**Kick-off: powered prosthetic right hand with forearm stub**

Our myoelectric research group needs a hand that volunteers without a right hand can wear in trials, and that also runs on the bench. The hands we can borrow do not let us change the control or repair a finger ourselves. We want a five-digit robotic hand that holds a pen to write and a key to turn, and opens and closes on command.

**Use**
- Ten hands a year, for dry indoor use.
- Each fingertip carries 0.2 kg. Index and thumb pinch with at least 8 N.
- A finger holds 20 N on its pad with the power off. No grip may need current to hold.
- The fingers close fully within 1 s.
- Wearers knock the thumb on tables and door frames. A sideways knock must not break its drive.
- If power fails, a helper must be able to free the wearer's grip with a simple hand tool.

**Size and mass**
- Palm at most 90 mm wide and 40 mm deep, thumb aside.
- At most 340 mm from mounting face to the longest fingertip, hand open.
- At most 550 g.

**Interfaces**
- Mounting face: four M3 threads on a 26 mm circle, for our bench plate and socket adapter.
- Supply: 9 V through a 5.5 x 2.1 mm plug.
- Commands: two muscle signals or a serial line.
- A stop switch cuts every drive.
- With electrodes on a person, the installation must meet IEC 60601-1, type BF.

**Making and service**
- This is a mid-priced product: cost matters, but a failed trial costs more.
- The maker is a small 3D-printing and machining workshop. There is no money for moulds, and one technician assembles each hand.
- A finger and its drive must be exchangeable while the hand stays on its mount.

The designer's answer:

### What a pen and 20 N ask of a finger

A pen rests on fingers that stand at different angles: here the index knuckle is at 40°, the middle at 55° and the ring at 73.5°. One shared shaft cannot do that, so each finger gets its own drive.

The 20 N push sets the strength. The worst case is the open hand, with the push 6 mm short of the middle fingertip. Because the outer joint follows the knuckle, the effective lever is about 135 mm, and the knuckle must hold 20 N x 0.135 m = 2.7 N m. Carrying 0.2 kg at the very tip needs only 1.96 N x 0.146 m = 0.29 N m.

### Motors in the palm

Motors in the forearm pulling cords would leave the palm empty. But a cord on a 6 mm arm would carry 450 N at 2.7 N m, would need a spring to open the finger, and its motor would compete with the 84 mm control board for a 100 mm forearm. I put four 10 x 12 mm gearmotors along the palm.

Holding without current decides the gear. A spur train hands the load back to the motor, which then needs current or a brake. A single-start worm with a 4.8° lead locks by its flanks alone as long as their friction stays above about 0.08. It drives a 30-tooth wheel. Grease can bring the friction down to 0.07, but the worm's thrust face rubs too, at a mean radius of 1.85 mm against the thread's 3 mm: 0.07 / cos 20° + 0.07 x 1.85 / 3 = 0.118, still above tan 4.8° = 0.084.

A wheel centred on the knuckle would put the motor's back 15.5 mm behind the axis, but the hand reaches only 13 to 15 mm behind it there, wall included. So the wheel sits 17 mm lower and 5 mm toward the palm. A crank pin at 5 mm and a 17.8 mm steel rod turn the finger through a 6 mm rocker. The crank pin stops on the metal frame at both ends, -8° and 82°, which also gives the controller a home position.

### Torque at the knuckle

The motor gives 0.1 N m at its current limit. With an estimated third of the power passing the worm and nine tenths passing the pins, 0.1 x 30 x 0.33 x 0.9 x 1.2 gives about 1.07 N m. The last factor is the linkage's lowest reduction; it rises to 1.84 when closed. The continuous rating is 0.33 N m. In the pen pinch the index lever is 54 cos 86° + 1.8 x 57.5 = 107 mm, so the tip presses with 10 N.

### Curling the fingertip without another motor

A second motor in each finger would add 47 g in motors alone. Instead a white acetal bar runs from the back of the knuckle to the palm side of the outer segment. This crossed four-bar curls the outer joint about 0.8° per degree at the knuckle. The price is that the fingers never straighten: the index joint is still bent about 47° when open. The bar is also a strut when a finger opens against something. With the motor's current lowered near the closed end, I estimate 182 N on it against 238 N at buckling, still to be tested.

### Metal carries, plastic covers

At 2.7 N m the rod's lever on the knuckle is 4.4 mm, so it pulls with about 610 N. When the finger opens against an obstacle near its closed end, the wheel's 0.89 N m can push the rod with 0.89 / 0.0023 = 390 N, which lifts the lug on which the finger turns. The rod runs 2.85 mm off the drive's middle, so one 1.7 mm skirt takes about 270 N on the 3 mm axle, 270 / (1.7 x 3) = 53 MPa. Printed ABS yields at around 40 MPa, so the lugs are aluminium 6061. Inside each first segment, two 0.6 mm spring-steel plates join hinge pin and rocker pin, so the rod's force stays in metal.

The finger drives stand on one milled aluminium chassis. Below it a wrist plate and two rails lead to a 3 mm end plate with the four M3 threads. Palm, back and forearm shells are 2 and 1.6 mm ABS covers. Making them the structure would put every drive's alignment at the mercy of creeping plastic.

### A thumb that turns, presses and gives way

The thumb is one rigid bent piece. It flexes on a worm drive like the fingers', with the motor inside it: 0.87 N m over 91.5 mm is 9.5 N at the tip.

It also swings through 61° about an upright shaft. A worm here would lock, and a knock would go into its teeth. Two spur stages, 14:30 and 12:40, give 7.14:1, and the last gear drives through a slip clutch. Two faces at 7.5 mm mean radius under 780 N slip at 0.82 to 1.65 N m for a friction of 0.07 to 0.14. That is above the drive's 0.67 N m and below the 1.79 N m at which the gearhead reaches its 0.25 N m limit. A Hall chip reads the true angle from a magnet on the shaft, so a slip loses nothing.

### Making ten a year

Printing needs no moulds and suits shells, segments and thumb. Printed holes are too rough for pivots, so they are reamed and fitted with ground pins; the finger hinges also get bronze sleeves. Rods and fork plates are laser-cut from hard strip, then drilled and reamed in a jig. Frames, lugs and chassis are milled, which asks for rounded inside corners. Worms are turned, case-hardened and ground; the bronze wheels are hobbed and then throated so that contact is along lines. Gearmotors with encoders, dowels, disc springs, screws and connectors are bought.

### Leads, power and stop

Eight leads pass the wrist through one slit grommet, behind a wall that keeps them off the gears. They are laid in from the side with their plugs on. The thumb's lead is clipped close to the swing shaft, so it bends little. The stop switch is to cut all six motors, while the controller is to stay alive and keep its position counts. The board has no isolation of its own, so a wearer needs a battery or an isolated medical supply, and an isolated serial adapter.

### Building and repairing

Each finger is built as a module: worm, foot bush and motor in their frame, then wheel, rod, lug and finger. Four modules go on the chassis, then palm shell, thumb root, swing gears and shaft, thumb, wrist plate, forearm front, end plate, leads and back covers. For repair, the covers come off while the end plate stays mounted. A finger module is then held by two screws and one plug.

### Check against the brief

- **Pen and key:** to be tested. The pen's grip is modelled; a key's is not, and its hold and turning force must be worked out before release.
- **Palm 90 x 40 mm:** met, 80 x 36.3 mm over the contact pad.
- **Length 340 mm:** met, about 308 mm open.
- **Mass 550 g:** to be tested. The pieces add up to an estimated 490 g, which leaves 60 g for the leads, the parts on the board and a brake for the thumb's swing.
- **0.2 kg at a fingertip:** met, 0.29 N m against 0.33 N m continuous and 1.07 N m for lifting; thumb flexion needs 0.18 of 0.28 N m, and its swing 0.21 of 0.30 N m.
- **Pinch 8 N:** to be tested. Calculation gives 10 N at the index and 9.5 N at the thumb. Sideways, a thumb held level gives only 0.67 / 0.1055 = 6 N, so the pinch must line up with its flexion.
- **20 N held unpowered:** to be tested. The wheel then bears about 1.9 N m, about twice what its motor can apply. That is about 250 N on its teeth: their root stress must be worked out first, and the wheel widened if the bronze would yield. A person's full force would break a finger; the group must be asked whether its trials can rule that out.
- **Grip without current:** missed at the thumb's swing. Fingers and thumb flexion rely on worm friction, which is to be tested; the swing relies on friction in its gearhead, a spur train that can hand the load back. Unless that friction alone proves to hold the 0.67 N m that the drive can apply, the swing motor must get a spring-applied brake ahead of the clutch before any hand goes to a wearer; the model does not have this brake yet, and its room in the palm and its weight have to be worked out.
- **Closing in 1 s:** met with an empty hand. The wheel turns 117° at 154°/s unloaded, 0.76 s; a drag of half the continuous 0.031 N m would make it 0.87 s.
- **Thumb knock:** to be tested; the clutch range depends on grease, and on springs whose force can vary by more than the 8% left below 1.79 N m, so the nut must be set by measured slip torque.
- **Release without power:** to be tested, because the key must also turn the 50:1 gearhead backwards. A 1.5 mm ball-end key winds a finger open through a groove behind its knuckle, in up to ten turns, and the thumb is pushed aside against its clutch.
- **Mount, supply plug, service:** met, with four M3 threads on a 26 mm circle, a 5.5 x 2.1 mm socket, and two screws and one plug to a finger module.
- **Commands, stop switch:** missed as yet. The sockets, switch and leads are in place, but the model's board is bare: its circuit and software are still to be made, in a form the group can change, and then tested.
- **IEC 60601-1:** to be tested, with the isolated supply as part of the installation.
- **Dry indoor use:** met; there are no seals.
- **Cost:** not costed. The milled frames and the five worm sets are where I expect it to lie. Both must be priced, and the one technician's hours estimated, before the first order.

design.py (build123d, millimetres) builds the pieces and their assembly, and ends with product, the parts list, where each made piece names the folder of its shop programs. Its other words: bodies: what moves as one, the first standing still; joins: how the copies of a body hold; joints: a tree, each at 0 in the pose drawn; stops: copies that meet at the end of a range; loops: pins that close a linkage; couples: gears, screws, belts and cables; cables: drawn only; order: each copy with the way it comes from, and how far; show: about six seconds of the product at work; stands: false if it is held, hung or bolted down; mounted: what a wall, door or bench holds; yearly: how many are made in a year; spec: the ratings, loads, sizes and flows of such a product; drives: what moves each axis; tools: tool points with their payload. Part 1 of 3:

FILE: design.py
"""Printed prosthetic right hand on its forearm: four four-bar fingers and a thumb that swings and flexes, each axis with its own gearmotor."""
import functools
import math
from bisect import bisect
from itertools import accumulate
from typing import NamedTuple

from build123d import *


# The hand's frame has z = 0 at the wrist seam; the palm faces -x and the thumb side -y. Finger angles run from +z toward the palm.
ARM = 100  # forearm with its end plate
WALL, ARM_WALL = 2, 1.6
GAP = 0.3  # between printed faces that move
SEAM_X, SEAM_GAP = 6, 0.1


class Finger(NamedTuple):
    name: str
    y: float
    z: float
    first: float  # knuckle to middle joint
    outer: float  # middle joint to tip
    flex: float  # at the knuckle
    curl: float  # at the middle joint
    shift: float  # of the drive across the palm
    rod_y: float  # plane of the pull rod


ROD_OFFSET = 2.85  # from the worm wheel's middle plane
INDEX = Finger("Index", -32, 98.5, 54, 57.5, 40, 86, ROD_OFFSET, 0)
MIDDLE = Finger("Middle", -13, 104.5, 57, 60, 55, 97, 0, ROD_OFFSET)
RING = Finger("Ring", 6, 99, 52, 57, 73.5, 98, 0, ROD_OFFSET)
LITTLE = Finger("Little", 25, 90, 45, 45, 73, 94, -ROD_OFFSET, 0)
FINGERS = (INDEX, MIDDLE, RING, LITTLE)
FINGER_PITCH, FINGER_W, FINGER_BACK = 19, 15, 7.8
FLEX_MIN, FLEX_MAX = -8, 82  # at both ends the crank pin meets the drive frame, over 20 degrees short of dead centre
FLEX_REST = -10  # a finger that is forced back comes to rest on its lug here
TONGUE_W, CHANNEL_W, CHANNEL_X = 9.4, 8, 5.8
KNUCKLE_NOTCH, MIDDLE_NOTCH = 10.5, 11
HINGE_PIN, HINGE_PIN_L, SLEEVE_D = 2.5, 14.8, 4
LINK_PIN, LINK_PIN_L, CRANK_PIN_L = 2, 9.2, 12
FORK_T, FORK_EYE, FORK_TAIL, FORK_PLAY, GLUE = 0.6, 2.3, (0, 19), 0.01, 0.1  # steel plates in the first segment's fork, which carry its hinge pin and rocker pin
TIGHT = 0.02  # pins and plugs over their holes in plastic
KNURL_L = 1.5  # pins and sleeves are held by a straight knurl on the end that goes in last
RUN, PIVOT_RUN, LEAD_IN = 0.05, 0.02, 0.3  # play of a shaft in its bush and of a ground pin in the linkage, and the chamfer at a bore's mouth

# Crossed four-bar that curls the outer segment 0.8 degrees for each degree of the knuckle
BASE_R, BASE_A = 5, -50
CURL_R, CURL_A, CURL_RATE = 6.2, 73, 0.78
# The bar is a tie in a grip, and a strut when the finger opens against something or is pushed from behind.
BAR_W, BAR_T, BAR_EYE, BAR_ELBOW, BAR_KNEE, BAR_FILLET = 4, 4.4, 2.7, (1.5, 3.8), (0, 9), 2.5
BAR_NECK, BAR_TAPER = 3.4, (12, 6)  # between these distances from its outer eye it narrows, to pass the outer segment's nose

# Crank and rocker from the worm wheel to the first segment
WHEEL_AT = (-5, -17)
CRANK_R, ROCKER_R, ROCKER_A = 5, 6, 43
ROD_L, ROD_T, ROD_W, ROD_EYE, ROD_BOW = 17.8, 1.5, 3, 2.3, 2.3

# Worm stage 30:1 with a lead angle under 5 degrees, which locks itself
MODULE, PRESSURE, BACKLASH = 0.5, 20, 0.04
WHEEL_TEETH, WHEEL_OD, WHEEL_FACE, WEB_D, WEB_T, WHEEL_HUB_D, WHEEL_HUB_L = 30, 16.3, 3, 13.2, 4, 4.4, 7.4
THROAT_R, THROAT_GAPS, HOB_SHIFT = 3.3, range(8, 23), 0.7  # the teeth that the worm reaches, counted from the crank, wrap round it
WHEEL_ROOM = WHEEL_OD + 2 * GAP
WEB_HOLES, WEB_HOLE_D, WEB_HOLE_R, WEB_HOLE_A = 4, 2.5, 4.1, 78  # they lighten the wheel, and keep this angle from the crank
WORM_PD, WORM_Z0, WORM_Z1, THRUST_D = 6, -2.6, 3.52, 4.4  # the thread runs out on cones, so that both thrust faces are whole rings
JOURNAL_D, JOURNAL_L, WORM_FOOT = 3, 2.2, -4.8  # the upper journal, and the end of the lower one, which has the thrust faces' diameter
WORM_BORE_Z, CHIP_ROOM, WORM_SLIP, WORM_RELIEF = 1.8, 0.3, 0.04, 3.15  # end of the D bore, its pilot hole beyond that, its play a side, and the round bore in the lower journal
KEY_AF, KEY_L, KEY_PILOT, KEY_WAY, KEY_LEAN = 1.55, 1.6, 1.6, 2.2, 12  # socket for a 1.5 ball-end key, which opens a finger without power, and its way from the back of the knuckle
LEAD_ANGLE = math.degrees(math.asin(MODULE / WORM_PD))
WORM_LEAD = math.pi * MODULE / math.cos(math.radians(LEAD_ANGLE))
WHEEL_R = WHEEL_TEETH * WORM_LEAD / math.pi / 2
WORM_X = WHEEL_R + WORM_PD / 2  # centre distance
WORM_OD, WORM_ROOT = WORM_PD + 2 * MODULE, WORM_PD - 2.5 * MODULE
GROOVE_TIP = 0.38  # leaves the mesh 0.09 of backlash
AXLE_D, AXLE_L, THUMB_PIN_L, LOCK_PIN_L = 3, 16, 20, 16
WORM_BUSH = dict(bore=JOURNAL_D + 0.03, d=4.5, over=0.02, length=1.9, flange_d=5.6, flange_t=0.5, edge=0.15)  # with the foot bush it leaves the worm 0.08 of end float
FOOT_BUSH_D, FOOT_BUSH_BORE, FOOT_BUSH_WAY, FOOT_BUSH_TOP, FOOT_FLANGE_T, FOOT_EDGE, FOOT_FIT = 5.6, THRUST_D + 0.03, 3.2, -2.7, 0.8, 0.1, 0.01
PRESS, SLIP = 0.03, 0.02  # bushes over their seats, play a side on a flat
PIN_PRESS, CRANK_PRESS = 0.02, 0.02  # holes under their dowels in aluminium and in bronze; the dowels are m6, 0.002 to 0.008 over size

# N20 gearmotor, 10 x 12, shaft 3 with a flat, two M1.6 holes 9 apart
MOTOR_T, MOTOR_W, GEARBOX_L, CAN_L, ENCODER_L = 10, 12, 9, 15, 4
SHAFT_D, SHAFT_L, SHAFT_FLAT, BOSS_D, MOTOR_HOLES = 3, 9, 1, 4, 9

# Drive frame about the wheel's axle, with the worm along z
FRAME_W, FRAME_GAP, NOSE_R, GUIDE_R = 12, 7.6, 3, 3.5
MOTOR_Z, FLOOR_Z, CHEEK_Z, CHEEK_X = -7.5, -5, 6, 8.4
FLANGE_Z, WORM_WAY = MOTOR_Z + FOOT_FLANGE_T, THRUST_D + 0.1  # the floor's underside, and the gap through which the worm's lower journal comes in
BRIDGE_Z, BRIDGE_X, BRIDGE_END, BRIDGE_W = 4.1, 9.5, 13.8, 7  # the bridge carries the worm's bush; behind BRIDGE_X it is narrow, for the key of the motor's screws
PILOT_D, SCREW_SLOT, SCREW_SLOT_Y = BOSS_D + 0.03, 2, 3.6  # the motor's screws go in from the sides
SLOT_X, SLOT_Z, FOOT_X, FRAME_R = 7.3, -10.5, 4, 1.5
FOOT_Z, FOOT_HOLE_Z, FOOT_HOLES = -15.5, -12.6, 6
TENON_X, TENON_Z, TENON_STEP, TENON_W = (1.5, 5.3), -18, -13, 8
SKIRT_SCREW, THUMB_SCREW, CAP_SCREW, TENON_SCREW = (5.8, 3.2), (6.3, -3.8), (6.2, 4), (0.1, -14.5)
WAFER_D, WAFER_H = 4.5, 0.6  # flat-seated heads of the screws that clamp the printed thumb
SKIRT_T, SKIRT_FIT, SKIRT_DROP, SKIRT_FOOT, DECK_X, DECK_Z = 1.7, 0.15, 2.9, (-7.6, -1), -8.8, -8.6
LUG_R, LUG_NOSE_R, LUG_X, LUG_FILLET, DECK_WINDOW = 7.8, 3.45, -2.3, 2.1, (1.3, -6.3)
SKIRT_Y = FRAME_W / 2 + SKIRT_FIT + SKIRT_T
LUG_FIT = 0.08  # play a side between a knuckle lug's skirts and its drive frame

# Palm and forearm sections: z, x0, x1, y0, y1, x of the widest line, fullness of the palm side, of the back at the thumb and at the little finger
WRIST = (0, -14.5, 18.5, -27, 24, 3, 2.4, 2.4, 2.4)
PALM = [WRIST, (8, -14, 18.3, -27, 24, 3, 2.4, 2.4, 2.4), (16, -15, 18.3, -29.5, 25, 3, 2.7, 2.5, 2.4), (23, -16, 18.3, -32.5, 26.5, 3.3, 2.9, 2.8, 2.4),
        (34, -16, 18.8, -37, 29, 3.7, 3.1, 3.1, 2.4), (46, -16, 18, -40.5, 32, 4, 3.5, 3.5, 2.4), (58, -16, 17, -43, 35, 4, 4, 3.8, 2.4), (72, -16, 16, -44, 36, 4, 4.3, 4, 2.4),
        (85, -15.7, 14.7, -43.3, 36, 4, 4.3, 4, 2.5), (98, -14.7, 13, -42, 35.5, 4, 4, 3.6, 2.6), (112, -13, 11.5, -41, 35, 4, 3.6, 3.2, 2.6)]
END_T = 3
FOREARM = [(END_T - ARM, -19.5, 24, -32, 28, 3, 2.4, 2.4, 2.4), (-55, -17.8, 22, -30.3, 26.3, 3, 2.4, 2.4, 2.4), (-22, -15.8, 20.2, -28.2, 24.8, 3, 2.4, 2.4, 2.4), (-2 * SEAM_GAP, *WRIST[1:])]
WRIST_X, WRIST_Y = 2, -1.5
BACK_EDGE = [(-46, 98), (-34, 99.5), (-24, 102.5), (-22, 106.3), (-15, 104.8), (-9, 105.7), (-4, 105), (-3, 101), (2, 100.5), (5, 97.5), (10, 96.8), (16, 94), (27, 90), (29, 82.5), (38, 81.5)]
OPENING_SIDE = [(-22, 20), (-10, 19.3), (0, 16.8), (7.5, 16.8), (10.3, 25), (10.3, 33), (8.5, 40.5), (5.2, 46), (-22, 46)]
OPENING_FRONT = [(-34, 45), (-29, 48.5), (-21, 53), (-12, 50), (-4, 46), (-0.5, 38), (0, 29), (-5, 21.4), (-15, 19.6), (-24, 19)]
WINDOW = [(-6, 9.5), (-0.8, 9), (-4.8, 3.5)]
UPPER_SCREWS = [(10.9, -39.2, 76.3), (8.1, 32.4, 66)]  # head seat x, y, z
LOWER_SCREWS = [(13.5, WRIST_Y + side * 16, 11.5) for side in (-1, 1)]
WAY_X, SILL_X, SILL_DROP = -10.6, -9.2, 6.4  # the palm's edge in front of each knuckle, and under a closed finger
KNUCKLE_HOLE_D, KNUCKLE_HOLE_AT = 6, (-4, -6.5)  # in the palm, under each knuckle
WELL_Y, WELL_Z = (0.6, 2.4), (17, 37.8)  # wall of the thumb's well
RECESS_D, RECESS_POINT, POST_D, INSERT_D, INSERT_L = 5.8, 5.2, 7.5, 3.5, 4
CLEAR_M3, CLEAR_M25, CLEAR_M2, CLEAR_M16, SINK_M25, SINK_M2, SINK_M16 = 3.4, 2.9, 2.4, 1.8, 5.6, 4.6, 3.8
HEAD_M25, HEAD_M16, HEAD_M2 = (4.7, 1.5), (3, 0.96), (4.48, 1.24)  # sunk heads to DIN 965, and M2 to ISO 10642: diameter, and height with the rim
PAD_AT, PAD_TURN, PAD_SIDE, PAD_T, PAD_X, SENSOR_SIDE, SENSOR_T = (-3, 71), -27, 43, 1.2, -15.8, 35, 0.5
PAD_SLOT, PAD_SLOT_AT = (6, 1.5), (0, -19.3)
PAD_LEAD, LEAD_HOLE = (2.5, 54.2), (7.4, 5.6, 1)  # under the sensor, and wide enough for its plug

# Thumb: it swings about an upright shaft, and flexes about a pin in the root block
SWING_AT, SWING, SWING_RANGE = (2, -13), 22, (-22, 39)
PIVOT_R, PIVOT_Z, THUMB_RISE, THUMB_RANGE = 14, 38.5, 45, (-48, 12)
# Thumb sections along the motor's axis, from the flexion pin: z, x0, x1, half width, fullness
THUMB = [(-9.3, -1, 16.6, 8.7, 3.2), (-1, -2, 17.2, 8.9, 3.6), (7, -1.5, 17.8, 9, 4), (16, -0.4, 17.8, 8.9, 3.8), (27, 1.7, 17.7, 8.3, 2.9), (41, 4, 19, 7.7, 2.5), (55, 7.8, 21.6, 7.2, 2.3),
         (60.5, 8.2, 22.4, 7.5, 2.3), (67, 2.2, 22.8, 8.1, 2.3), (73, -1, 20.8, 8.4, 2.3), (80, -2.8, 13.5, 8.3, 2.3), (91.5, -3.2, 9.6, 7.4, 2.3)]
THUMB_TIP, THUMB_HEEL, CAP_Z = 6.5, 4, 0.2
LEAD_GROOVE = (5.8, 9.2)
# The root block's heel, in sections toward the back of the hand: x, z0, z1, half width, fullness below and above
KNOB, KNOB_Y = [(-18.6, 23.8, 32, 5.6, 2.2, 3), (-13, 21.2, 32.6, 7.4, 2.3, 3.2), (-5, 18.4, 33, 7.7, 2.2, 3), (0.5, 18.3, 32.2, 6.6, 2.1, 2.3), (7, 18.8, 31.2, 5.8, 2, 2)], -7.2
SHIELD, SHIELD_T = [(-4, 24), (-15, 23.5), (-17.5, 28), (-18.8, 40), (-18, 45.5), (-4, 45.5)], 1.5
POST_R, POST_FLAT, POST_Z0, POST_Z1 = 4.5, 3.6, 15.6, 47.8
NECK_DROP, NECK_T, STOP_R = 0.5, 7, 4.6  # the lowered thumb's frame stops under the neck, outside this radius
LEAD_SLIT, CLIP_A, CLIP_R, CLIP_Z = (29.9, 31.4), -45, 6, 42  # the leads are laid in through a slit, and into a clip on the post
MOTOR_ROOM, DRIFT_D = 0.5, 1.2  # round the thumb's motor, and the hole to drive out the lock pin
EAR_HUB_R, EAR_R, EAR_Y, HOOD_R, LOCK_A = 4.5, 7.5, 9.3, 9.5, 117
TAIL = [(0, -3), (3, 3), (-6.5, 13.5), (-10, 11.8), (-10, 7)]  # the root block's outer stop, as it lies against the chassis
SWING_SHAFT_D, SWING_SHAFT_TOP, SHAFT_EDGE, CROSS_PIN_L, CROSS_PIN_PLAY = 4, 51.5, 0.4, 10, 0.01
# The cross pins come in from the back, through the heel and through the neck; they are tight in the block and slide through the shaft: plane on the shaft's axis, and how far they pass it
CROSS_PINS = [(Plane((0, 0, z), z_dir=(math.cos(math.radians(angle)), math.sin(math.radians(angle)), 0)), beyond) for z, angle, beyond in ((25, -57, 4.3), (42.5, 0, 5.6))]
SWING_BUSH = dict(bore=SWING_SHAFT_D + RUN, d=6, over=PRESS, length=2.5, flange_d=8, flange_t=1)


class Gear(NamedTuple):
    teeth: int
    shift: float
    z: float
    face: float


# Two spur stages, 14:30 and 12:40, from the swing motor to the swing shaft: 7.14 to 1 in all
SWING_PINION, IDLER_WHEEL, IDLER_PINION, SWING_GEAR = Gear(14, 0.3, 5.9, 2.4), Gear(30, -0.3, 6.2, 2), Gear(12, 0.4, 0.5, 5.7), Gear(40, -0.4, 0.8, 3)
IDLER_A, MESH_A, GEAR_ROOM, GEAR_EDGE = 111, 8, 0.5, 0.2
IDLER_AT = tuple(Vector(SWING_AT) + Vector(MODULE * (SWING_GEAR.teeth + IDLER_PINION.teeth) / 2, 0).rotate(Axis.Z, IDLER_A))[:2]
PINION_AT = tuple(Vector(IDLER_AT) + Vector(MODULE * (IDLER_WHEEL.teeth + SWING_PINION.teeth) / 2, 0).rotate(Axis.Z, MESH_A))[:2]
IDLER_HUB_D, IDLER_HUB_L, IDLER_PIN_L = 4.8, 2.2, 16  # the idler's wheel is pressed on its pinion's knurled hub
PINION_HUB_D, PINION_HUB_L = 5, 3.1  # the hub runs in a bush of its own
PINION_BUSH = dict(bore=PINION_HUB_D + 0.03, d=6.5, over=PRESS, length=2.5, flange_d=7.7, flange_t=0.5, edge=0.2)

# Slip clutch of the swing gear. It runs in the gears' grease: two faces at a mean radius of 7.5, pressed with 780 N, slip at 0.82 to 1.65 N m for a friction of 0.07 to 0.14.
# The drive gives 0.67 N m, and its gearbox's limit of 0.25 N m is reached at 1.79. Three disc springs in series are pressed 1.2 in all, so 0.1 of wear costs 6 % of their force.
CLUTCH_D, CLUTCH_T, CLUTCH_RECESS = 17, 2, (13, 0.2)
CLUTCH_SLIP = 0.04  # play a side with which the plates slide on the shaft's flats
DISCS, DISC_D, DISC_BORE, DISC_T, DISC_H = 3, 15, 5.2, 0.7, 0.85  # each disc spring is 1.25 high when free
CLUTCH_TOP, NUT_Z = SWING_GEAR.z + SWING_GEAR.face + CLUTCH_T, SWING_GEAR.z - CLUTCH_T - DISCS * DISC_H
COLLAR_D, COLLAR_T, STUD_D, STUD_FLATS, STUD_Z, STUD_THREAD_L = 9, 2, 5, 3.5, -11.2, 9  # under its collar the shaft has two flats and an M5 thread
MAGNET_D, MAGNET_BORE, MAGNET_L = 6, 3, 4  # on the shaft's end, behind the clutch; a Hall chip on the board reads the swing from it

# Chassis, in one piece: a base, a column, a beam that the finger drives stand on, and a lug for the swing shaft
PLATE_Z, PLATE_T, PLATE_X, PLATE_L, PLATE_R, PLATE_RUN_OUT = 8.5, 6, (-11, 11.5), 43, 13, 2.5
PLATE_TOP, PLATE_TAP_L = PLATE_Z + PLATE_T, 5.6
CHASSIS_X, RIB_X, BOSS_X, CORNER_R = WHEEL_AT[0] - NOSE_R, -2, -10, 3.2  # the backs of lip and beam, and the seats of the palm shell's bosses
COLUMN_Y, BEAM_Z, LIP_H, STEP_GAP, SWING_STOP_Z = (2.7, 13), (58.5, 48, 54.5), 6.3, 0.5, 40
TAB_W, TAB_Z, TAB_END = 10, SWING_SHAFT_TOP - SWING_BUSH["length"], 6.5
CHASSIS_SCREWS, SPOT_D = [(-3.5, 62.5), (9.5, 44), (9.5, 30)], 8
POCKET_X, POCKET_Y, POCKET_Z = 2.6, (-8.6, 12.2), 11  # for the swing motor
LEAD_WAY_X, LEAD_WAY_Y, LEAD_WAY_R = 3, (7.7, 12.4), 1.6  # all eight leads pass the wrist here, behind the gear case's wall
GROMMET_T, GROMMET_IN, GROMMET_MOUTH, GROMMET_EDGE = 1, 3.2, 2.2, 0.6

# The wrist plate and two rails carry the chassis down to the end plate
SLAB_Z, SLAB_INSET, SLAB_BACK, NUT_HOLE = (-7, -4), 2.6, 14.3, 9.7
CASE_Y = (-14, 14.4)
END_FLOAT = 0.1  # under the pinion and the idler
PINION_FLOOR, GEAR_FLOOR = SWING_PINION.z - END_FLOAT - PINION_BUSH["flange_t"], IDLER_PINION.z - END_FLOAT
WRIST_SCREWS, WRIST_TAP_L = [(-7.7, 9), (0.2, 11)], 7.5
DOWELS, DOWEL_D, DOWEL_L, DOWEL_IN = [IDLER_AT, (-4, 11.8)], 2.5, 8, 4.5  # the idler's pin is one of the two dowels
RAIL_X, RAIL_T, RAIL_Y, RAIL_TAP_L = (-3, 9), 5, [WRIST_Y + side * 19 for side in (-1, 1)], 6
RAIL_HOLES, RAIL_WINDOWS, RAIL_WINDOW_W = (-0.7, 6.7), [(-88, -48), (-42, -16)], 7
ARM_SCREWS, ARM_RESTS = [(RAIL_X[1] + WALL, y, -45) for y in RAIL_Y], (-13, -92)
SHELF_SCREW, SHELF_W = (-9.7, -1), 8  # screw and driver come up under the middle of the board, where it has no pins and no parts

PEN_POINT, PEN_TURN, PEN_LIFT, PEN_ROLL = (-106.5, -11.6, 97), -21, 5.1, 145.5
PEN_D, PEN_CONE, PEN_GRIP, PEN_CAP, PEN_L, GRIP_FLAT = 8.6, 11, (21, 58), 106, 123, 5.5

# Forearm inside
BOARD_W, BOARD_L, BOARD_T, BOARD_R, BOARD_X, BOARD_Z = 36, 84, 1.6, 2, -5.6, -52.5
BOARD_HOLES = [(-13, -38), (-6.5, 38), (13, -38), (13, 38)]
SOCKETS = [(u, v) for v in (31, 15.5, 0) for u in (-8.5, 8.5)]
PAD_SOCKET, SIGNAL_SOCKET, POWER_SOCKET = (6, 38), (-13.2, -21), (11.4, -21)
HALL_AT, HALL_SIZE = (SWING_AT[1] - WRIST_Y, STUD_Z - MAGNET_L / 2 - BOARD_Z), (2.9, 1.6, 1.1)
PH6, PH2, ZH6, VH4, PLUG_T = (13.9, 4.5, 6), (5.9, 4.5, 6), (10.5, 3.5, 4.5), (15.8, 8.5, 13), 2  # JST headers: length, width, height; their pins, which stand 1.8 out under the board, are left off
VH_PITCH, VH_HOLE, VH_OFFSET = 3.96, 1.7, 0.55  # pins of the JST VH header
END_SCREWS = [(-14, WRIST_Y + side * 11) for side in (-1, 1)]
MOUNT_PCD, MOUNT_BORE = 26, 10  # four M3 holes for a bench plate or a socket adapter
PANEL_X, PANEL_T, PANEL_Z, PANEL_W, PANEL_H = 21, 2, -73.5, 33, 44
LUG_PITCH, LUG_W, LUG_T, LUG_AT, TAIL_R, TAIL_L = 7, 4.8, 0.8, 15, 3.25, 13  # terminals of the switch and the sockets
PANEL_NUT_AF, PANEL_NUT_T = 10, 2
SWITCH_AT, JACK_AT, SIGNAL_AT = (WRIST_Y, -63), (WRIST_Y + 7.5, -87), (WRIST_Y - 7.5, -87)

CUT = Mode.SUBTRACT
UP = (Align.CENTER, Align.CENTER, Align.MIN)
DOWN = (Align.CENTER, Align.CENTER, Align.MAX)
FAR = 150


def polar(r, angle, centre=(0, 0)):
    """The point (x, z) at r from centre, turned by angle from +z toward the palm."""
    return centre[0] - r * math.sin(math.radians(angle)), centre[1] + r * math.cos(math.radians(angle))


def heading(a, b):
    return math.degrees(math.atan2(a[0] - b[0], b[1] - a[1]))


def side_plane(y):
    """Sketches in (x, z); extrudes toward -y."""
    return Plane.XZ.offset(-y)


def front_plane(x):
    """Sketches in (y, z); extrudes toward +x."""
    return Plane.YZ.offset(x)


def fan(r, a0, a1, centre=(0, 0)):
    """A sector of a circle between two finger angles."""
    start, middle, end = (polar(r, a, centre) for a in (a0, (a0 + a1) / 2, a1))
    return Face(Wire([Edge.make_line(centre, start), Edge.make_three_point_arc(start, middle, end), Edge.make_line(end, centre)]))


def section(z, x0, x1, y0, y1, mid, front, back0, back1, inset=0, steps=16):
    """A closed outline at height z. Fullness 2 is an ellipse, 6 nearly square."""
    y, half, edges = (y0 + y1) / 2, (y1 - y0) / 2 - inset, []
    for depth, powers in ((x0 + inset - mid, (front, front)), (x1 - inset - mid, (back0, back1))):
        turns = [(k * math.pi / 400, powers[k > 200]) for k in range(401)]
        fine = [Vector(mid + depth * round(math.sin(t), 12) ** (2 / n), y - half * math.copysign(abs(math.cos(t)) ** (2 / n), math.cos(t)), z) for t, n in turns]
        run = [0, *accumulate((b - a).length for a, b in zip(fine, fine[1:]))]
        spots = [(bisect(run, s := run[-1] * k / steps) - 1, s) for k in range(1, steps)]
        points = [fine[0], *(fine[i] + (fine[i + 1] - fine[i]) * ((s - run[i]) / (run[i + 1] - run[i])) for i, s in spots), fine[-1]]
        ways = [Vector(way * math.copysign(run[-1] / steps, depth), 0, 0) for way in (1, -1)]
        edges.append(Edge.make_spline(points, ways, parameters=list(range(steps + 1)), scale=False))
    return Wire(edges)


def closed(row, depth, kind):
    """Rows that close an end over depth: a "dome", a "barrel" about y, or "flat" with a rounded edge."""
    z, x0, x1, y0, y1, mid, *fullness = row
    rows = []
    for f in (0.15, 0.3, 0.45, 0.6, 0.72, 0.83, 0.91, 0.97, 1):
        fx, fy, edge = {"dome": (f, f, 0), "barrel": (f, 1, 0), "flat": (1, 1, abs(depth) * (1 - f))}[kind]
        rows.append((z + depth * (1 - math.sqrt(1 - f * f)), mid + (x0 - mid) * fx + edge, mid + (x1 - mid) * fx - edge, y0 * fy + edge, y1 * fy - edge, mid, *fullness))
    return rows


def even(rows, count):
    """Rows at even steps, on curves that pass through the given ones without overshoot."""
    steps = [math.hypot(b[0] - a[0], max(abs(v - u) for u, v in zip(a[1:5], b[1:5]))) for a, b in zip(rows, rows[1:])]
    rates = [[(v - u) / h for u, v in zip(a, b)] for a, b, h in zip(rows, rows[1:], steps)]
    slopes = [rates[0], *([2 * p * q / (p + q) if p * q > 0 else 0 for p, q in zip(a, b)] for a, b in zip(rates, rates[1:])), rates[-1]]
    out = []
    for i in range(count):
        s, k = i * sum(steps) / (count - 1), 0
        while k < len(steps) - 1 and s > steps[k]:
            s, k = s - steps[k], k + 1
        t, h = s / steps[k], steps[k]
        out.append([(1 + 2 * t) * (1 - t) ** 2 * a + t * (1 - t) ** 2 * h * p + t * t * (3 - 2 * t) * b + t * t * (t - 1) * h * q for a, b, p, q in zip(rows[k], rows[k + 1], slopes[k], slopes[k + 1])])
    return out


def digit(rows, start, end):
    """A smooth finger or thumb through rows (z, x0, x1, half width, fullness of the palm side[, of the back]), closed at both ends."""
    rows = [(z, x0, x1, -w, w, (x0 + x1) / 2, n[0], n[-1], n[-1]) for z, x0, x1, w, *n in rows]
    rows = closed(rows[0], *start) + rows[1:-1] + closed(rows[-1], -end[0], end[1])[::-1]
    return Solid.make_loft([section(*row, steps=12) for row in even(rows, 44)])


@functools.cache
def palm_form(inset=0):
    return Solid.make_loft([section(*row, inset) for row in even(PALM, 18)])


@functools.cache
def arm_form(inset=0):
    return Solid.make_loft([section(*row, inset) for row in even(FOREARM, 8)])


@functools.cache
def thumb_form():
    return digit(THUMB, (THUMB_HEEL, "flat"), (THUMB_TIP, "dome"))


def wrist_face(z, inset):
    return Face(section(z, *WRIST[1:], inset))


def block(x0, x1, y0, y1, z0, z1):
    return Solid.make_box(x1 - x0, y1 - y0, z1 - z0, Plane((x0, y0, z0)))


def rod_x(y, z, d, x0, x1):
    return Solid.make_cylinder(d / 2, x1 - x0, Plane((x0, y, z), z_dir=(1, 0, 0)))


def rod_y(at, d, y0, y1):
    return Solid.make_cylinder(d / 2, y1 - y0, Plane((at[0], y0, at[1]), z_dir=(0, 1, 0)))


def rod_z(at, d, z0, z1):
    return Solid.make_cylinder(d / 2, z1 - z0, Plane((*at, z0)))


def bore_y(at, d, width, y=0):
    """A bore across a piece of that width, with a lead-in at the far side, where its pin goes in."""
    mouth = Solid.make_cone(d / 2, d / 2 + LEAD_IN + 0.5, LEAD_IN + 0.5, Plane((at[0], y + width / 2 - LEAD_IN, at[1]), z_dir=(0, 1, 0)))
    return rod_y(at, d, y - width / 2 - 1, y + width / 2 - LEAD_IN) + mouth


def bore_z(at, d, mouth, end):
    """An upright bore with a lead-in at its mouth."""
    out = math.copysign(1, mouth - end)
    return rod_z(at, d, *sorted((end, mouth - out * LEAD_IN))) + Solid.make_cone(d / 2, d / 2 + LEAD_IN + 0.5, LEAD_IN + 0.5, Plane((*at, mouth - out * LEAD_IN), z_dir=(0, 0, out)))


def facing(at, way):
    return Plane(at, z_dir=way).location


def flank(count, shift=0, helix=0, tip_r=None):
    """Root, middle and tip of an involute flank: radius, and angle from the tooth's middle."""
    lean, slope = math.cos(math.radians(helix)), math.tan(math.radians(PRESSURE))
    pitch_r, pressure = MODULE * count / 2 / lean, math.atan(slope / lean)
    base_r, middle_r = pitch_r * math.cos(pressure), pitch_r + shift * MODULE
    involute = lambda a: math.tan(a) - a
    at_base = (math.pi / 2 + 2 * shift * slope) / count - BACKLASH / 2 / pitch_r + involute(pressure)
    return [(r, at_base - involute(math.acos(min(base_r / r, 1)))) for r in (middle_r - 1.25 * MODULE, middle_r, tip_r or middle_r + MODULE)]


def teeth(count, *form):
    """The outline of an involute gear with a tooth on +x."""
    step, edges = 2 * math.pi / count, []
    side = lambda a, way: [(r * math.cos(a + way * half), r * math.sin(a + way * half)) for r, half in flank(count, *form)]
    for k in range(count):
        up, down, following = side(k * step, -1), side(k * step, 1), side((k + 1) * step, -1)
        edges += [Edge.make_three_point_arc(*up), Edge.make_line(up[-1], down[-1]), Edge.make_three_point_arc(*down[::-1]), Edge.make_line(down[0], following[0])]
    return Face(Wire(edges))


def tip_d(gear):
    return MODULE * (gear.teeth + 2 + 2 * gear.shift)


def curl_pin(f):
    """Where the bar's pin lies in the outer segment."""
    return polar(CURL_R, CURL_A + CURL_RATE * f.flex - f.curl)


def bar_ends(f):
    return polar(BASE_R, BASE_A), polar(CURL_R, f.flex + CURL_A + CURL_RATE * f.flex, polar(f.first, f.flex))


def crank_angle(flex):
    top = polar(ROCKER_R, flex + ROCKER_A)
    span = math.dist(WHEEL_AT, top)
    return heading(WHEEL_AT, top) + math.degrees(math.acos((CRANK_R**2 + span**2 - ROD_L**2) / (2 * CRANK_R * span)))


def rod_ends(f):
    """The crank pin and the rocker pin, from the knuckle."""
    return polar(CRANK_R, crank_angle(f.flex), WHEEL_AT), polar(ROCKER_R, f.flex + ROCKER_A)


# ---- Fingers


def fork_sketch(room=0):
    with BuildSketch() as sketch:
        Polygon((0, 0), FORK_TAIL, polar(ROCKER_R, ROCKER_A), align=None)
        offset(amount=FORK_EYE + room)
    return sketch.sketch


def make_fork_plate():
    """Takes the rod's force from pin to pin, 310 MPa in its holes at 20 N on the fingertip, and hands only the moment on to the print, along its tail"""
    with BuildPart() as part:
        extrude(fork_sketch(), amount=FORK_T, dir=(0, 0, 1))
        with Locations((0, 0), polar(ROCKER_R, ROCKER_A)):
            Hole((HINGE_PIN + FORK_PLAY) / 2)
    return part.part


def first_segment(f):
    """A channel, open to the palm, with a fork at each end. The knuckle is the origin."""
    w, fork = FINGER_W / 2, TONGUE_W / 2 + GAP
    rows = [(z, x0, FINGER_BACK, w, *fullness) for z, x0, *fullness in
            ((-7.6, -7.3, 6, 5), (6, -7.3, 6, 4.2), (17, -5.2, 5, 3.1), (f.first - 20, -5, 5, 3.1), (f.first - 6, -5.9, 5, 4.2), (f.first + 7, -6.2, 5, 5))]
    with BuildPart() as part:
        add(digit(rows, (7.6, "barrel"), (7, "barrel")))
        with BuildSketch(Plane.XY):  # channel for the bar
            with Locations((CHANNEL_X - 10, 0)):
                RectangleRounded(20, CHANNEL_W, 2)
        extrude(amount=f.first, mode=CUT)
        add(block(-20, 20, -fork, fork, -20, KNUCKLE_NOTCH), mode=CUT)
        add(block(-20, 20, -fork, fork, f.first - MIDDLE_NOTCH, FAR), mode=CUT)
        extrude(side_plane(0) * fork_sketch(GLUE), amount=fork + FORK_T, both=True, mode=CUT)  # beds of the fork plates
        for at in ((0, 0), (0, f.first), polar(ROCKER_R, ROCKER_A)):
            add(bore_y(at, HINGE_PIN - TIGHT, FINGER_W), mode=CUT)
        add(rod_y(polar(BASE_R, BASE_A - f.flex), LINK_PIN + 2 * GAP, 0, FINGER_W), mode=CUT)  # to press in the bar's pin
    return part.part


def outer_segment(f):
    """Middle and end phalanx in one, with a rigid bend. The middle joint is the origin."""
    k, w = f.outer / INDEX.outer, TONGUE_W / 2
    rows = [(-6, -6.8, 5.6, w, 6), (6, -7, 5.4, w, 6), (11, -6.2, 5.6, w, 5.5), (20 * k, -3.9, 6.7, 5.6, 4.8), (25.5 * k, -2.5, 8, 6.2, 4.5), (29 * k, -3.8, 9.3, 6.6, 4.4),
            (34 * k, -5.7, 7.9, 6.8, 4.3), (43 * k, -6.5, 5.2, 6.7, 4.2), (f.outer, -5.2, 2.7, 6.2, 3.6)]
    with BuildPart() as part:
        add(digit(rows, (6, "barrel"), (5, "dome")))
        with BuildSketch(side_plane(0)):  # slot for the bar
            Polygon((-10, -8), (-2.6, -8), (-2.6, 1.5), (1.6, 4), (1.6, 8.5), (-10, 16), align=None)
        extrude(amount=BAR_W / 2 + GAP, both=True, mode=CUT)
        for at, d in (((0, 0), SLEEVE_D), (curl_pin(f), LINK_PIN - TIGHT)):
            add(bore_y(at, d, TONGUE_W), mode=CUT)
    return part.part


def bar_sketch(length):
    spine = [*((at, BAR_T) for at in ((0, 0), BAR_ELBOW, BAR_KNEE, (0, length - BAR_TAPER[0]))), *(((0, y), BAR_NECK) for y in (length - BAR_TAPER[1], length))]
    with BuildSketch() as sketch:
        Polygon(*((x + side * depth / 2, y) for side in (1, -1) for (x, y), depth in spine[::side]), align=None)
        with Locations((0, 0), (0, length)):
            Circle(BAR_EYE)
        fillet(sketch.vertices().filter_by(lambda v: BAR_EYE < v.Y < length - 1), BAR_FILLET)
    return sketch.sketch


def link_bar(f):
    """Runs from the back of the knuckle lug, round the knuckle pin, to the palm side of the outer segment."""
    length = math.dist(*bar_ends(f))
    with BuildPart() as part:
        extrude(bar_sketch(length), amount=BAR_W, dir=(0, 0, 1))
        with Locations((0, 0), (0, length)):
            Hole((LINK_PIN + PIVOT_RUN) / 2)
    return part.part


def knuckle_sketch(f):
    """Lug, deck and skirt from the side. A finger that is forced back rests on the lug's front, with the rod's eye if that lies in the cheek's plane, or else with the rocker pin."""
    seat, foot, rest = WHEEL_AT[1] + CHEEK_Z, WHEEL_AT[1] - SKIRT_DROP, FLEX_REST + ROCKER_A
    stop = [polar(r, rest, polar(ROD_EYE if f.rod_y else HINGE_PIN / 2, rest - 90)) for r in (0, LUG_NOSE_R, LUG_R)]
    with BuildSketch() as sketch:
        add(fan(LUG_R, -90, rest))
        Polygon(*stop[::2], (-12, 12), (-12, 0), align=None, mode=CUT)
        Circle(LUG_NOSE_R)
        Polygon((LUG_X, 0), (LUG_X, DECK_Z), (DECK_X, DECK_Z), (DECK_X, seat), *((x, foot) for x in SKIRT_FOOT), (LUG_R, seat), (LUG_R, 0), align=None)
        for corner, r in ((stop[1], LUG_FILLET), ((LUG_X, -LUG_NOSE_R), LUG_FILLET), ((LUG_X, DECK_Z), LUG_FILLET), (stop[2], 0.8), ((SKIRT_FOOT[0], foot), 2)):
            fillet(sketch.vertices().sort_by_distance(corner)[0], r)
    return sketch.sketch


def knuckle_ways():
    """What is milled out from below, open to the front: rear end, half width and top of the frame's fit, of the crank pin's way, and of the window for wheel and rod."""
    seat = WHEEL_AT[1] + CHEEK_Z
    return [(LUG_R + CORNER_R, FRAME_W / 2 + LUG_FIT, seat), (WHEEL_AT[0] + CRANK_R + 1, FRAME_W / 2 + SKIRT_FIT, seat), (DECK_WINDOW[0], FRAME_GAP / 2 + 0.1, DECK_WINDOW[1])]


def key_plane(f):
    """The release key's axis, from its socket in the worm."""
    return Plane((WHEEL_AT[0] + WORM_X, f.shift, WHEEL_AT[1] + WORM_Z1 + JOURNAL_L - KEY_L / 2)).rotated((0, KEY_LEAN, 0))


def knuckle_block(f):
    """The lug that a finger turns on, in aluminium.  The knuckle is the origin."""
    with BuildPart() as part:
        extrude(side_plane(f.shift) * knuckle_sketch(f), amount=SKIRT_Y, both=True)
        for side in (-1, 1):
            add(block(-FAR, FAR, *sorted((side * TONGUE_W / 2, side * FAR)), DECK_Z, FAR), mode=CUT)
        for end, half, top in knuckle_ways():
            with BuildSketch(Plane.XY.offset(top)):
                with Locations((end - 15, f.shift)):
                    RectangleRounded(30, 2 * half, CORNER_R)
            extrude(amount=-20, mode=CUT)
        with BuildSketch(key_plane(f)):  # groove for the release key
            with Locations((3, 0)):
                SlotCenterToCenter(6, KEY_WAY)
        extrude(amount=20, mode=CUT)
        with BuildSketch(front_plane(0)):  # slot for the bar
            with Locations((0, 10 - FRAME_R)):
                RectangleRounded(BAR_W + 2 * GAP, 20, FRAME_R)
        extrude(amount=10, both=True, mode=CUT)
        for at, d in (((0, 0), SLEEVE_D), (polar(BASE_R, BASE_A), LINK_PIN - TIGHT)):
            add(bore_y(at, d, TONGUE_W), mode=CUT)
        add(rod_y(WHEEL_AT, AXLE_D + PIVOT_RUN, -FINGER_W, FINGER_W), mode=CUT)
        for side in (-1, 1):
            with Locations(facing((WHEEL_AT[0] + SKIRT_SCREW[0], f.shift + side * SKIRT_Y, WHEEL_AT[1] + SKIRT_SCREW[1]), (0, side, 0))):
                CounterSinkHole(CLEAR_M2 / 2, SINK_M2 / 2, 2 * SKIRT_T, 90)
    return part.part


def make_index_first_segment():
    return first_segment(INDEX)


def make_middle_first_segment():
    return first_segment(MIDDLE)


def make_ring_first_segment():
    return first_segment(RING)


def make_little_first_segment():
    return first_segment(LITTLE)


def make_index_outer_segment():
    return outer_segment(INDEX)


def make_middle_outer_segment():
    return outer_segment(MIDDLE)


def make_ring_outer_segment():
    return outer_segment(RING)


def make_little_outer_segment():
    return outer_segment(LITTLE)


def make_index_bar():
    return link_bar(INDEX)


def make_middle_bar():
    return link_bar(MIDDLE)


def make_ring_bar():
    return link_bar(RING)


def make_little_bar():
    return link_bar(LITTLE)


def make_index_knuckle():
    return knuckle_block(INDEX)


def make_centre_knuckle():
    return knuckle_block(MIDDLE)


def make_little_knuckle():
    return knuckle_block(LITTLE)


def pin(d, length):
    """From z = 0, the end that goes in first; a pin that is knurled has its knurl at the other."""
    with BuildPart() as part:
        Cylinder(d / 2, length, align=UP)
        chamfer(part.edges().filter_by(GeomType.CIRCLE), d / 10)
    return part.part


def make_hinge_pin():
    return pin(HINGE_PIN, HINGE_PIN_L)


def make_bar_pin():
    return pin(LINK_PIN, LINK_PIN_L)


def make_thumb_pin():
    return pin(AXLE_D, THUMB_PIN_L)


# ---- Shells


def drive_room(f):
    """What a finger's drive needs inside the shells."""
    x, z, y = WHEEL_AT[0], f.z + WHEEL_AT[1], f.y + f.shift
    half, reach = FRAME_W / 2 + GAP, FRAME_W / 2 + SKIRT_FIT + SKIRT_T + GAP
    worm, face, back = (x + WORM_X, y), z + MOTOR_Z - GEARBOX_L, x + FRAME_END + GAP
    return [block(x + FOOT_X, back, y - half, y + half, face - GAP, z + FLOOR_Z + GAP),
            rod_z(worm, MOTOR_W + 2 * GAP, face - CAN_L - ENCODER_L - GAP, face) & block(-FAR, back, -FAR, FAR, 0, FAR),
            block(x + FOOT_X, x + BRIDGE_END + GAP, y - half, y + half, z + FLOOR_Z, z + CHEEK_Z + GAP),
            block(x - 4, x + CHEEK_X + GAP, y - half, y + half, z + FOOT_Z - GAP, z + CHEEK_Z + 3),
            block(x - 4.2, 10, y - reach, y + reach, z - SKIRT_DROP - GAP, f.z + DECK_Z + GAP),
            *(block(x - reach, x, f.y + f.rod_y - ROD_T / 2 - side, f.y + f.rod_y + ROD_T / 2 + GAP, z, z + height) for reach, side, height in ((7.6, GAP, 10), (7.1, 1.1, 14))),
            rod_y((x, z), 2 * (CRANK_R + ROD_EYE + GAP), f.y + f.rod_y - ROD_T / 2 - GAP, f.y + f.rod_y + ROD_T / 2 + GAP),
            rod_y((x, z), 2 * (CRANK_R + GAP) + LINK_PIN, y - half, y + half),
            rod_y((x, z), WHEEL_ROOM, y - WEB_T / 2 - GAP, y + WEB_T / 2 + GAP)]


def thumb_opening():
    with BuildPart() as part:
        with BuildSketch(side_plane(-18)):
            with BuildLine():
                Spline(*OPENING_SIDE[:4])
                Spline(*OPENING_SIDE[3:-1])
                Polyline(*OPENING_SIDE[-2:], OPENING_SIDE[0])
            make_face()
        extrude(amount=40)
        with BuildSketch(front_plane(-25)):
            with BuildLine():
                Spline(*OPENING_FRONT)
                Line(OPENING_FRONT[-1], OPENING_FRONT[0])
            make_face()
        extrude(amount=17)
    return part.part


def pad_plane(x):
    return Plane((x, *PAD_AT), x_dir=(0, math.cos(math.radians(PAD_TURN)), math.sin(math.radians(PAD_TURN))), z_dir=(-1, 0, 0))


def pad_hole():
    return tuple(pad_plane(PAD_X).to_local_coords(Vector(PAD_X, *PAD_LEAD)))[:2]


def make_palm_shell():
    zones = [(f, -FAR if f is INDEX else f.y - FINGER_PITCH / 2, FAR if f is LITTLE else f.y + FINGER_PITCH / 2) for f in FINGERS]
    with BuildPart() as room:  # the hollow, less what stands in it
        add(palm_form(WALL))
        for f, y0, y1 in zones:
            add(block(-FAR, FAR, y0, y1, f.z + DECK_Z + GAP, FAR), mode=CUT)
        for _, y, z in UPPER_SCREWS:
            add(rod_x(y, z, POST_D, -20, 20), mode=CUT)
        for y, z in CHASSIS_SCREWS:
            add(rod_x(y, z, POST_D, -20, BOSS_X), mode=CUT)
        add(block(-20, 2, *WELL_Y, *WELL_Z), mode=CUT)  # wall of the thumb well
        add(block(0.4, 2, -5.8, WELL_Y[1], *WELL_Z), mode=CUT)
    with BuildPart() as crown:  # what is left standing round the knuckles
        for f, y0, y1 in zones:
            with BuildSketch(side_plane(y1)):
                Polygon((-30, -1), (SEAM_X, -1), (SEAM_X, f.z), (-4, f.z), (-11.5, f.z - 0.5), (-11.5, f.z - 4.5), (-30, f.z - 4.5), align=None)
                with Locations((0, f.z)):
                    Circle(SEAM_X - 0.2)
                with Locations((-11.3, f.z - 4.7)):
                    Circle(4.4)
            extrude(amount=y1 - y0)
    with BuildPart() as part:
        add(palm_form())
        add(room.part, mode=CUT)
        add(crown.part, mode=Mode.INTERSECT)
        for f in FINGERS:
            half, sill = FINGER_W / 2 + 0.4, f.z - SILL_DROP
            add(block(WAY_X, FAR, f.y - TONGUE_W / 2 - 0.4, f.y + TONGUE_W / 2 + 0.4, f.z + DECK_Z - 2, FAR), mode=CUT)  # ways of lug and rod, of the segment's fork, and of its two walls
            for x, z in ((WAY_X, sill), (SILL_X, f.z + DECK_Z)):
                add(block(x, FAR, f.y - half, f.y + half, z, FAR), mode=CUT)
            for side in (-1, 1):
                add(block(-20, WAY_X + 1, *sorted(f.y + side * y for y in (CHANNEL_W / 2 - 0.4, half)), sill, FAR), mode=CUT)
            add(drive_room(f), mode=CUT)
            add(rod_x(f.y + KNUCKLE_HOLE_AT[0], f.z + KNUCKLE_HOLE_AT[1], KNUCKLE_HOLE_D, -20, -8), mode=CUT)
        with BuildSketch(side_plane(INDEX.y - 5.5)):  # notch at the index's outer corner
            Polygon((-20, INDEX.z - SILL_DROP), (-7.8, INDEX.z - SILL_DROP), (-5.4, INDEX.z + 4), (-20, INDEX.z + 4), align=None)
        extrude(amount=10, mode=CUT)
        add(rod_y((0, INDEX.z), HINGE_PIN + 0.3, -FAR, INDEX.y), mode=CUT)  # the outer knuckle pins show through the shell
        add(rod_y((0, LITTLE.z), HINGE_PIN + 0.3, LITTLE.y, FAR), mode=CUT)
        add(block(PLATE_X[0] - GAP, 0, COLUMN_Y[1] + 5, beam_top()[0][0] + GAP, BEAM_Z[2] - 2, beam_top(LIP_H)[0][1] + GAP), mode=CUT)  # room for the chassis' corner
        add(thumb_opening(), mode=CUT)
        with BuildSketch(side_plane(-15)):  # window at the wrist
            Polygon(*WINDOW, align=None)
        extrude(amount=20, dir=(0, -1, 0), mode=CUT)
        with BuildSketch(pad_plane(PAD_X)):  # seat of the palm pad
            RectangleRounded(PAD_SIDE + 0.6, PAD_SIDE + 0.6, 1)
        extrude(amount=2, mode=CUT)
        with BuildSketch(pad_plane(PAD_X)):  # for the sensor's lead
            with Locations(pad_hole()):
                RectangleRounded(*LEAD_HOLE)
        extrude(amount=-3, mode=CUT)
        for _, y, z in UPPER_SCREWS:
            add(rod_x(y, z, INSERT_D, SEAM_X - INSERT_L - 1.5, 20), mode=CUT)
        for y, z in CHASSIS_SCREWS:
            add(rod_x(y, z, INSERT_D, BOSS_X - INSERT_L - 0.6, CHASSIS_X), mode=CUT)
    return part.part


def make_back_shell():
    with BuildPart() as room:  # the hollow, less the screw bosses
        add(palm_form(WALL))
        for _, y, z in UPPER_SCREWS:
            add(rod_x(y, z, POST_D, 0, 30), mode=CUT)
        for _, y, z in LOWER_SCREWS:
            add(rod_x(y, z, POST_D + 1, PLATE_X[1], 30), mode=CUT)
    with BuildPart() as part:
        add(palm_form())
        add(room.part, mode=CUT)
        with BuildSketch(front_plane(SEAM_X + SEAM_GAP)) as edge:  # the upper edge follows the knuckles
            Polygon(*BACK_EDGE[::-1], (BACK_EDGE[0][0], -20), (BACK_EDGE[-1][0], -20), align=None)
            fillet(edge.vertices().filter_by(lambda v: v.Y > 0), 1.5)
        extrude(amount=30, mode=Mode.INTERSECT)
        add(thumb_opening(), mode=CUT)
        for f in FINGERS:
            add(drive_room(f)[:3], mode=CUT)
            add(rod_y((0, f.z), 16.8, f.y - FINGER_W / 2 - 0.4, f.y + FINGER_W / 2 + 0.4), mode=CUT)
        for x, y, z in UPPER_SCREWS + LOWER_SCREWS:
            add(rod_x(y, z, RECESS_D, x, 30), mode=CUT)
            add(rod_x(y, z, CLEAR_M25, 0, 30), mode=CUT)
        for (x, y, z), side in zip(LOWER_SCREWS, (90, -90)):  # the lower recesses run out in a point toward the sides
            with BuildSketch(front_plane(x)):
                Polygon(*(polar(r, side + angle, (y, z)) for r, angle in ((0, 0), (RECESS_D / 2 - 0.1, -60), (RECESS_POINT, 0), (RECESS_D / 2 - 0.1, 60))), align=None)
            extrude(amount=10, mode=CUT)
    return part.part


def arm_tube(bosses):
    """Both forearm halves before they are parted."""
    with BuildPart() as room:
        add(arm_form(ARM_WALL))
        add(bosses, mode=CUT)
    with BuildPart() as part:
        add(arm_form())
        add(room.part, mode=CUT)
    return part.part


def on_board(u, v):
    return WRIST_Y + u, BOARD_Z + v

def make_forearm_front():
    """Carries the board, and is screwed to the wrist plate and the end plate."""
    shelf = block(-30, BOARD_X, SHELF_SCREW[1] - SHELF_W / 2, SHELF_SCREW[1] + SHELF_W / 2, SLAB_Z[0] - WALL, SLAB_Z[0])
    with BuildPart() as part:
        add(arm_tube([shelf, *(rod_x(*on_board(*at), POST_D, -30, BOARD_X) for at in BOARD_HOLES), *(rod_z(at, POST_D + 1, -FAR, END_T - ARM + 7) for at in END_SCREWS)]))
        add(block(SEAM_X, FAR, -FAR, FAR, -FAR, FAR), mode=CUT)
        add(rod_z(SHELF_SCREW, CLEAR_M25, SLAB_Z[0] - WALL - 1, SLAB_Z[1]), mode=CUT)
        for at in END_SCREWS:
            add(rod_z(at, INSERT_D, -FAR, END_T - ARM + INSERT_L + 1.5), mode=CUT)
        for at in BOARD_HOLES:
            add(rod_x(*on_board(*at), INSERT_D, BOARD_X - INSERT_L - 1.5, 0), mode=CUT)
    return part.part


def panel_block(x0, x1, inset):
    with BuildPart() as part:
        with BuildSketch(front_plane(x0)):
            with Locations((WRIST_Y, PANEL_Z)):
                RectangleRounded(PANEL_W + 2 - 2 * inset, PANEL_H + 2 - 2 * inset, 5 - inset)
        extrude(amount=x1 - x0)
    return part.part


def make_forearm_back():
    """Rests on the rails and is screwed to them, so that it comes off while the hand stays mounted."""
    rim, pad, recesses = panel_block(PANEL_X - 4, 30, -0.6), panel_block(PANEL_X - 4, PANEL_X, 0), [panel_block(PANEL_X, 30, 1), panel_block(PANEL_X - 8, PANEL_X - PANEL_T, 1.5)]
    with BuildPart() as part:
        add(arm_tube([rim, *(rod_x(y, z, POST_D + 1.5, RAIL_X[1], 30) for _, y, z in ARM_SCREWS), *(rod_x(y, z, RAIL_T, RAIL_X[1], 30) for y in RAIL_Y for z in ARM_RESTS)]))
        add(block(-FAR, SEAM_X + SEAM_GAP, -FAR, FAR, -FAR, FAR), mode=CUT)
        for x, y, z in ARM_SCREWS:
            add(rod_x(y, z, RECESS_D, x, 30), mode=CUT)
            add(rod_x(y, z, CLEAR_M25, 0, 30), mode=CUT)
        add(pad)  # flat panel
        add(recesses, mode=CUT)
        with BuildSketch(front_plane(PANEL_X - 3)):
            with Locations(SWITCH_AT):
                Rectangle(13, 19.3)
            with Locations(JACK_AT, SIGNAL_AT):
                Circle(4.15)
        extrude(amount=4, mode=CUT)
    return part.part


def make_pad_frame():
    with BuildPart() as part:
        with BuildSketch():
            RectangleRounded(PAD_SIDE, PAD_SIDE, 0.8)
            with Locations(pad_hole()):  # for the sensor's lead
                RectangleRounded(*LEAD_HOLE, mode=CUT)
            with Locations(PAD_SLOT_AT):
                SlotOverall(*PAD_SLOT, mode=CUT)
        extrude(amount=PAD_T)
    return part.part


# ---- Thumb


def thumb_skin():
    """The thumb before it is parted, relieved for the root block and hollowed for its drive. The flexion pin is the origin."""
    half = FRAME_W / 2 + SKIRT_FIT
    with BuildPart() as part:
        add(thumb_form())
        with BuildSketch(side_plane(0)):  # room for the root block
            Circle(EAR_HUB_R + 0.4)
            add(fan(HOOD_R + 0.4, -15, 180))
            Polygon((0, 0), (3.6, -12), (-12, -12), (-12, 0), align=None)
        extrude(amount=12, both=True, mode=CUT)
        add(block(CHEEK_X + 0.2, WORM_X + MOTOR_T / 2 + 0.2, -half, half, CAP_Z - 0.5, -SLOT_Z - 0.8), mode=CUT)
        add(block(-5, CHEEK_X + 0.2, -FRAME_W / 2, half + SKIRT_FIT, -CHEEK_Z, -SLOT_Z - 0.8), mode=CUT)  # the wall that is screwed lies flat on the frame's cheek
        add(block(*LEAD_GROOVE, 0, half + 1.5, -12, -MOTOR_Z + GEARBOX_L + 6), mode=CUT)  # groove for the leads
        add(block(*LEAD_GROOVE, 0, 12, -12, -2), mode=CUT)
    return part.part


def wafer_seat(at, way):
    """A clearance hole, with a flat seat for the screw's head at this place."""
    return facing(at, way) * (rod_z((0, 0), CLEAR_M2, -SKIRT_T - GAP, 0) + rod_z((0, 0), WAFER_D + GAP, 0, 3))


def make_thumb():
    """Screwed to the frame's cheek and drawn tight against its tenon; the motor stands free inside."""
    face = -MOTOR_Z
    with BuildPart() as part:
        add(thumb_skin())
        add(block(-FAR, FAR, -FAR, FAR, -FAR, CAP_Z), mode=CUT)
        for width, end in ((FRAME_W, TENON_STEP), (TENON_W, TENON_Z)):  # socket of the frame's tenon
            add(block(TENON_X[0], WORM_X, -min(width / 2 + SKIRT_FIT, FRAME_W / 2), width / 2 + SKIRT_FIT, 0, GAP - end), mode=CUT)
        with BuildSketch(Plane.XY):  # room for the gearbox
            with Locations((WORM_X, 0)):
                RectangleRounded(MOTOR_T + 2 * GAP, MOTOR_W + 2 * GAP, GAP)
        extrude(amount=face + GEARBOX_L + GAP, mode=CUT)
        with BuildSketch(Plane.XY.offset(face)):  # room for the motor
            with Locations((WORM_X, 0)):
                Circle(MOTOR_W / 2 + MOTOR_ROOM)
                Rectangle(MOTOR_T + 2 * MOTOR_ROOM, 20, mode=Mode.INTERSECT)
        extrude(amount=GEARBOX_L + CAN_L + ENCODER_L + 0.8, mode=CUT)
        with BuildSketch(Plane.XY.offset(face)):  # and for its leads, as far as the encoder
            with Locations((7.4, 3)):
                RectangleRounded(4.6, 6.8, 1.4)
        extrude(amount=GEARBOX_L + CAN_L + ENCODER_L / 2, mode=CUT)
        add(wafer_seat((THUMB_SCREW[0], -SKIRT_Y, -THUMB_SCREW[1]), (0, -1, 0)), mode=CUT)
        add(wafer_seat((TENON_SCREW[0], 0, -TENON_SCREW[1]), (-1, 0, 0)), mode=CUT)
    return part.part


def make_thumb_cap():
    """Closes the thumb's heel; it carries no load."""
    half = FRAME_W / 2 + SKIRT_FIT
    with BuildPart() as part:
        add(thumb_skin())
        add(block(-FAR, FAR, -FAR, FAR, CAP_Z - SEAM_GAP, FAR), mode=CUT)
        for end, y in ((BRIDGE_X + GAP, half), (WORM_X + WORM_OD / 2 + GAP, BRIDGE_W / 2 + GAP)):  # room for the bridge and the worm
            add(block(0, end, -min(y, FRAME_W / 2), y, -CHEEK_Z, 1), mode=CUT)
        add(rod_y((0, 0), WHEEL_ROOM, -WEB_T / 2 - GAP, WEB_T / 2 + GAP), mode=CUT)
        add(wafer_seat((CAP_SCREW[0], -SKIRT_Y, -CAP_SCREW[1]), (0, -1, 0)), mode=CUT)
    return part.part


PIVOT = (-PIVOT_R, PIVOT_Z)
LOCK = polar(CRANK_R, 90 - LOCK_A, PIVOT)  # the pin that holds the thumb's wheel fast to the root block
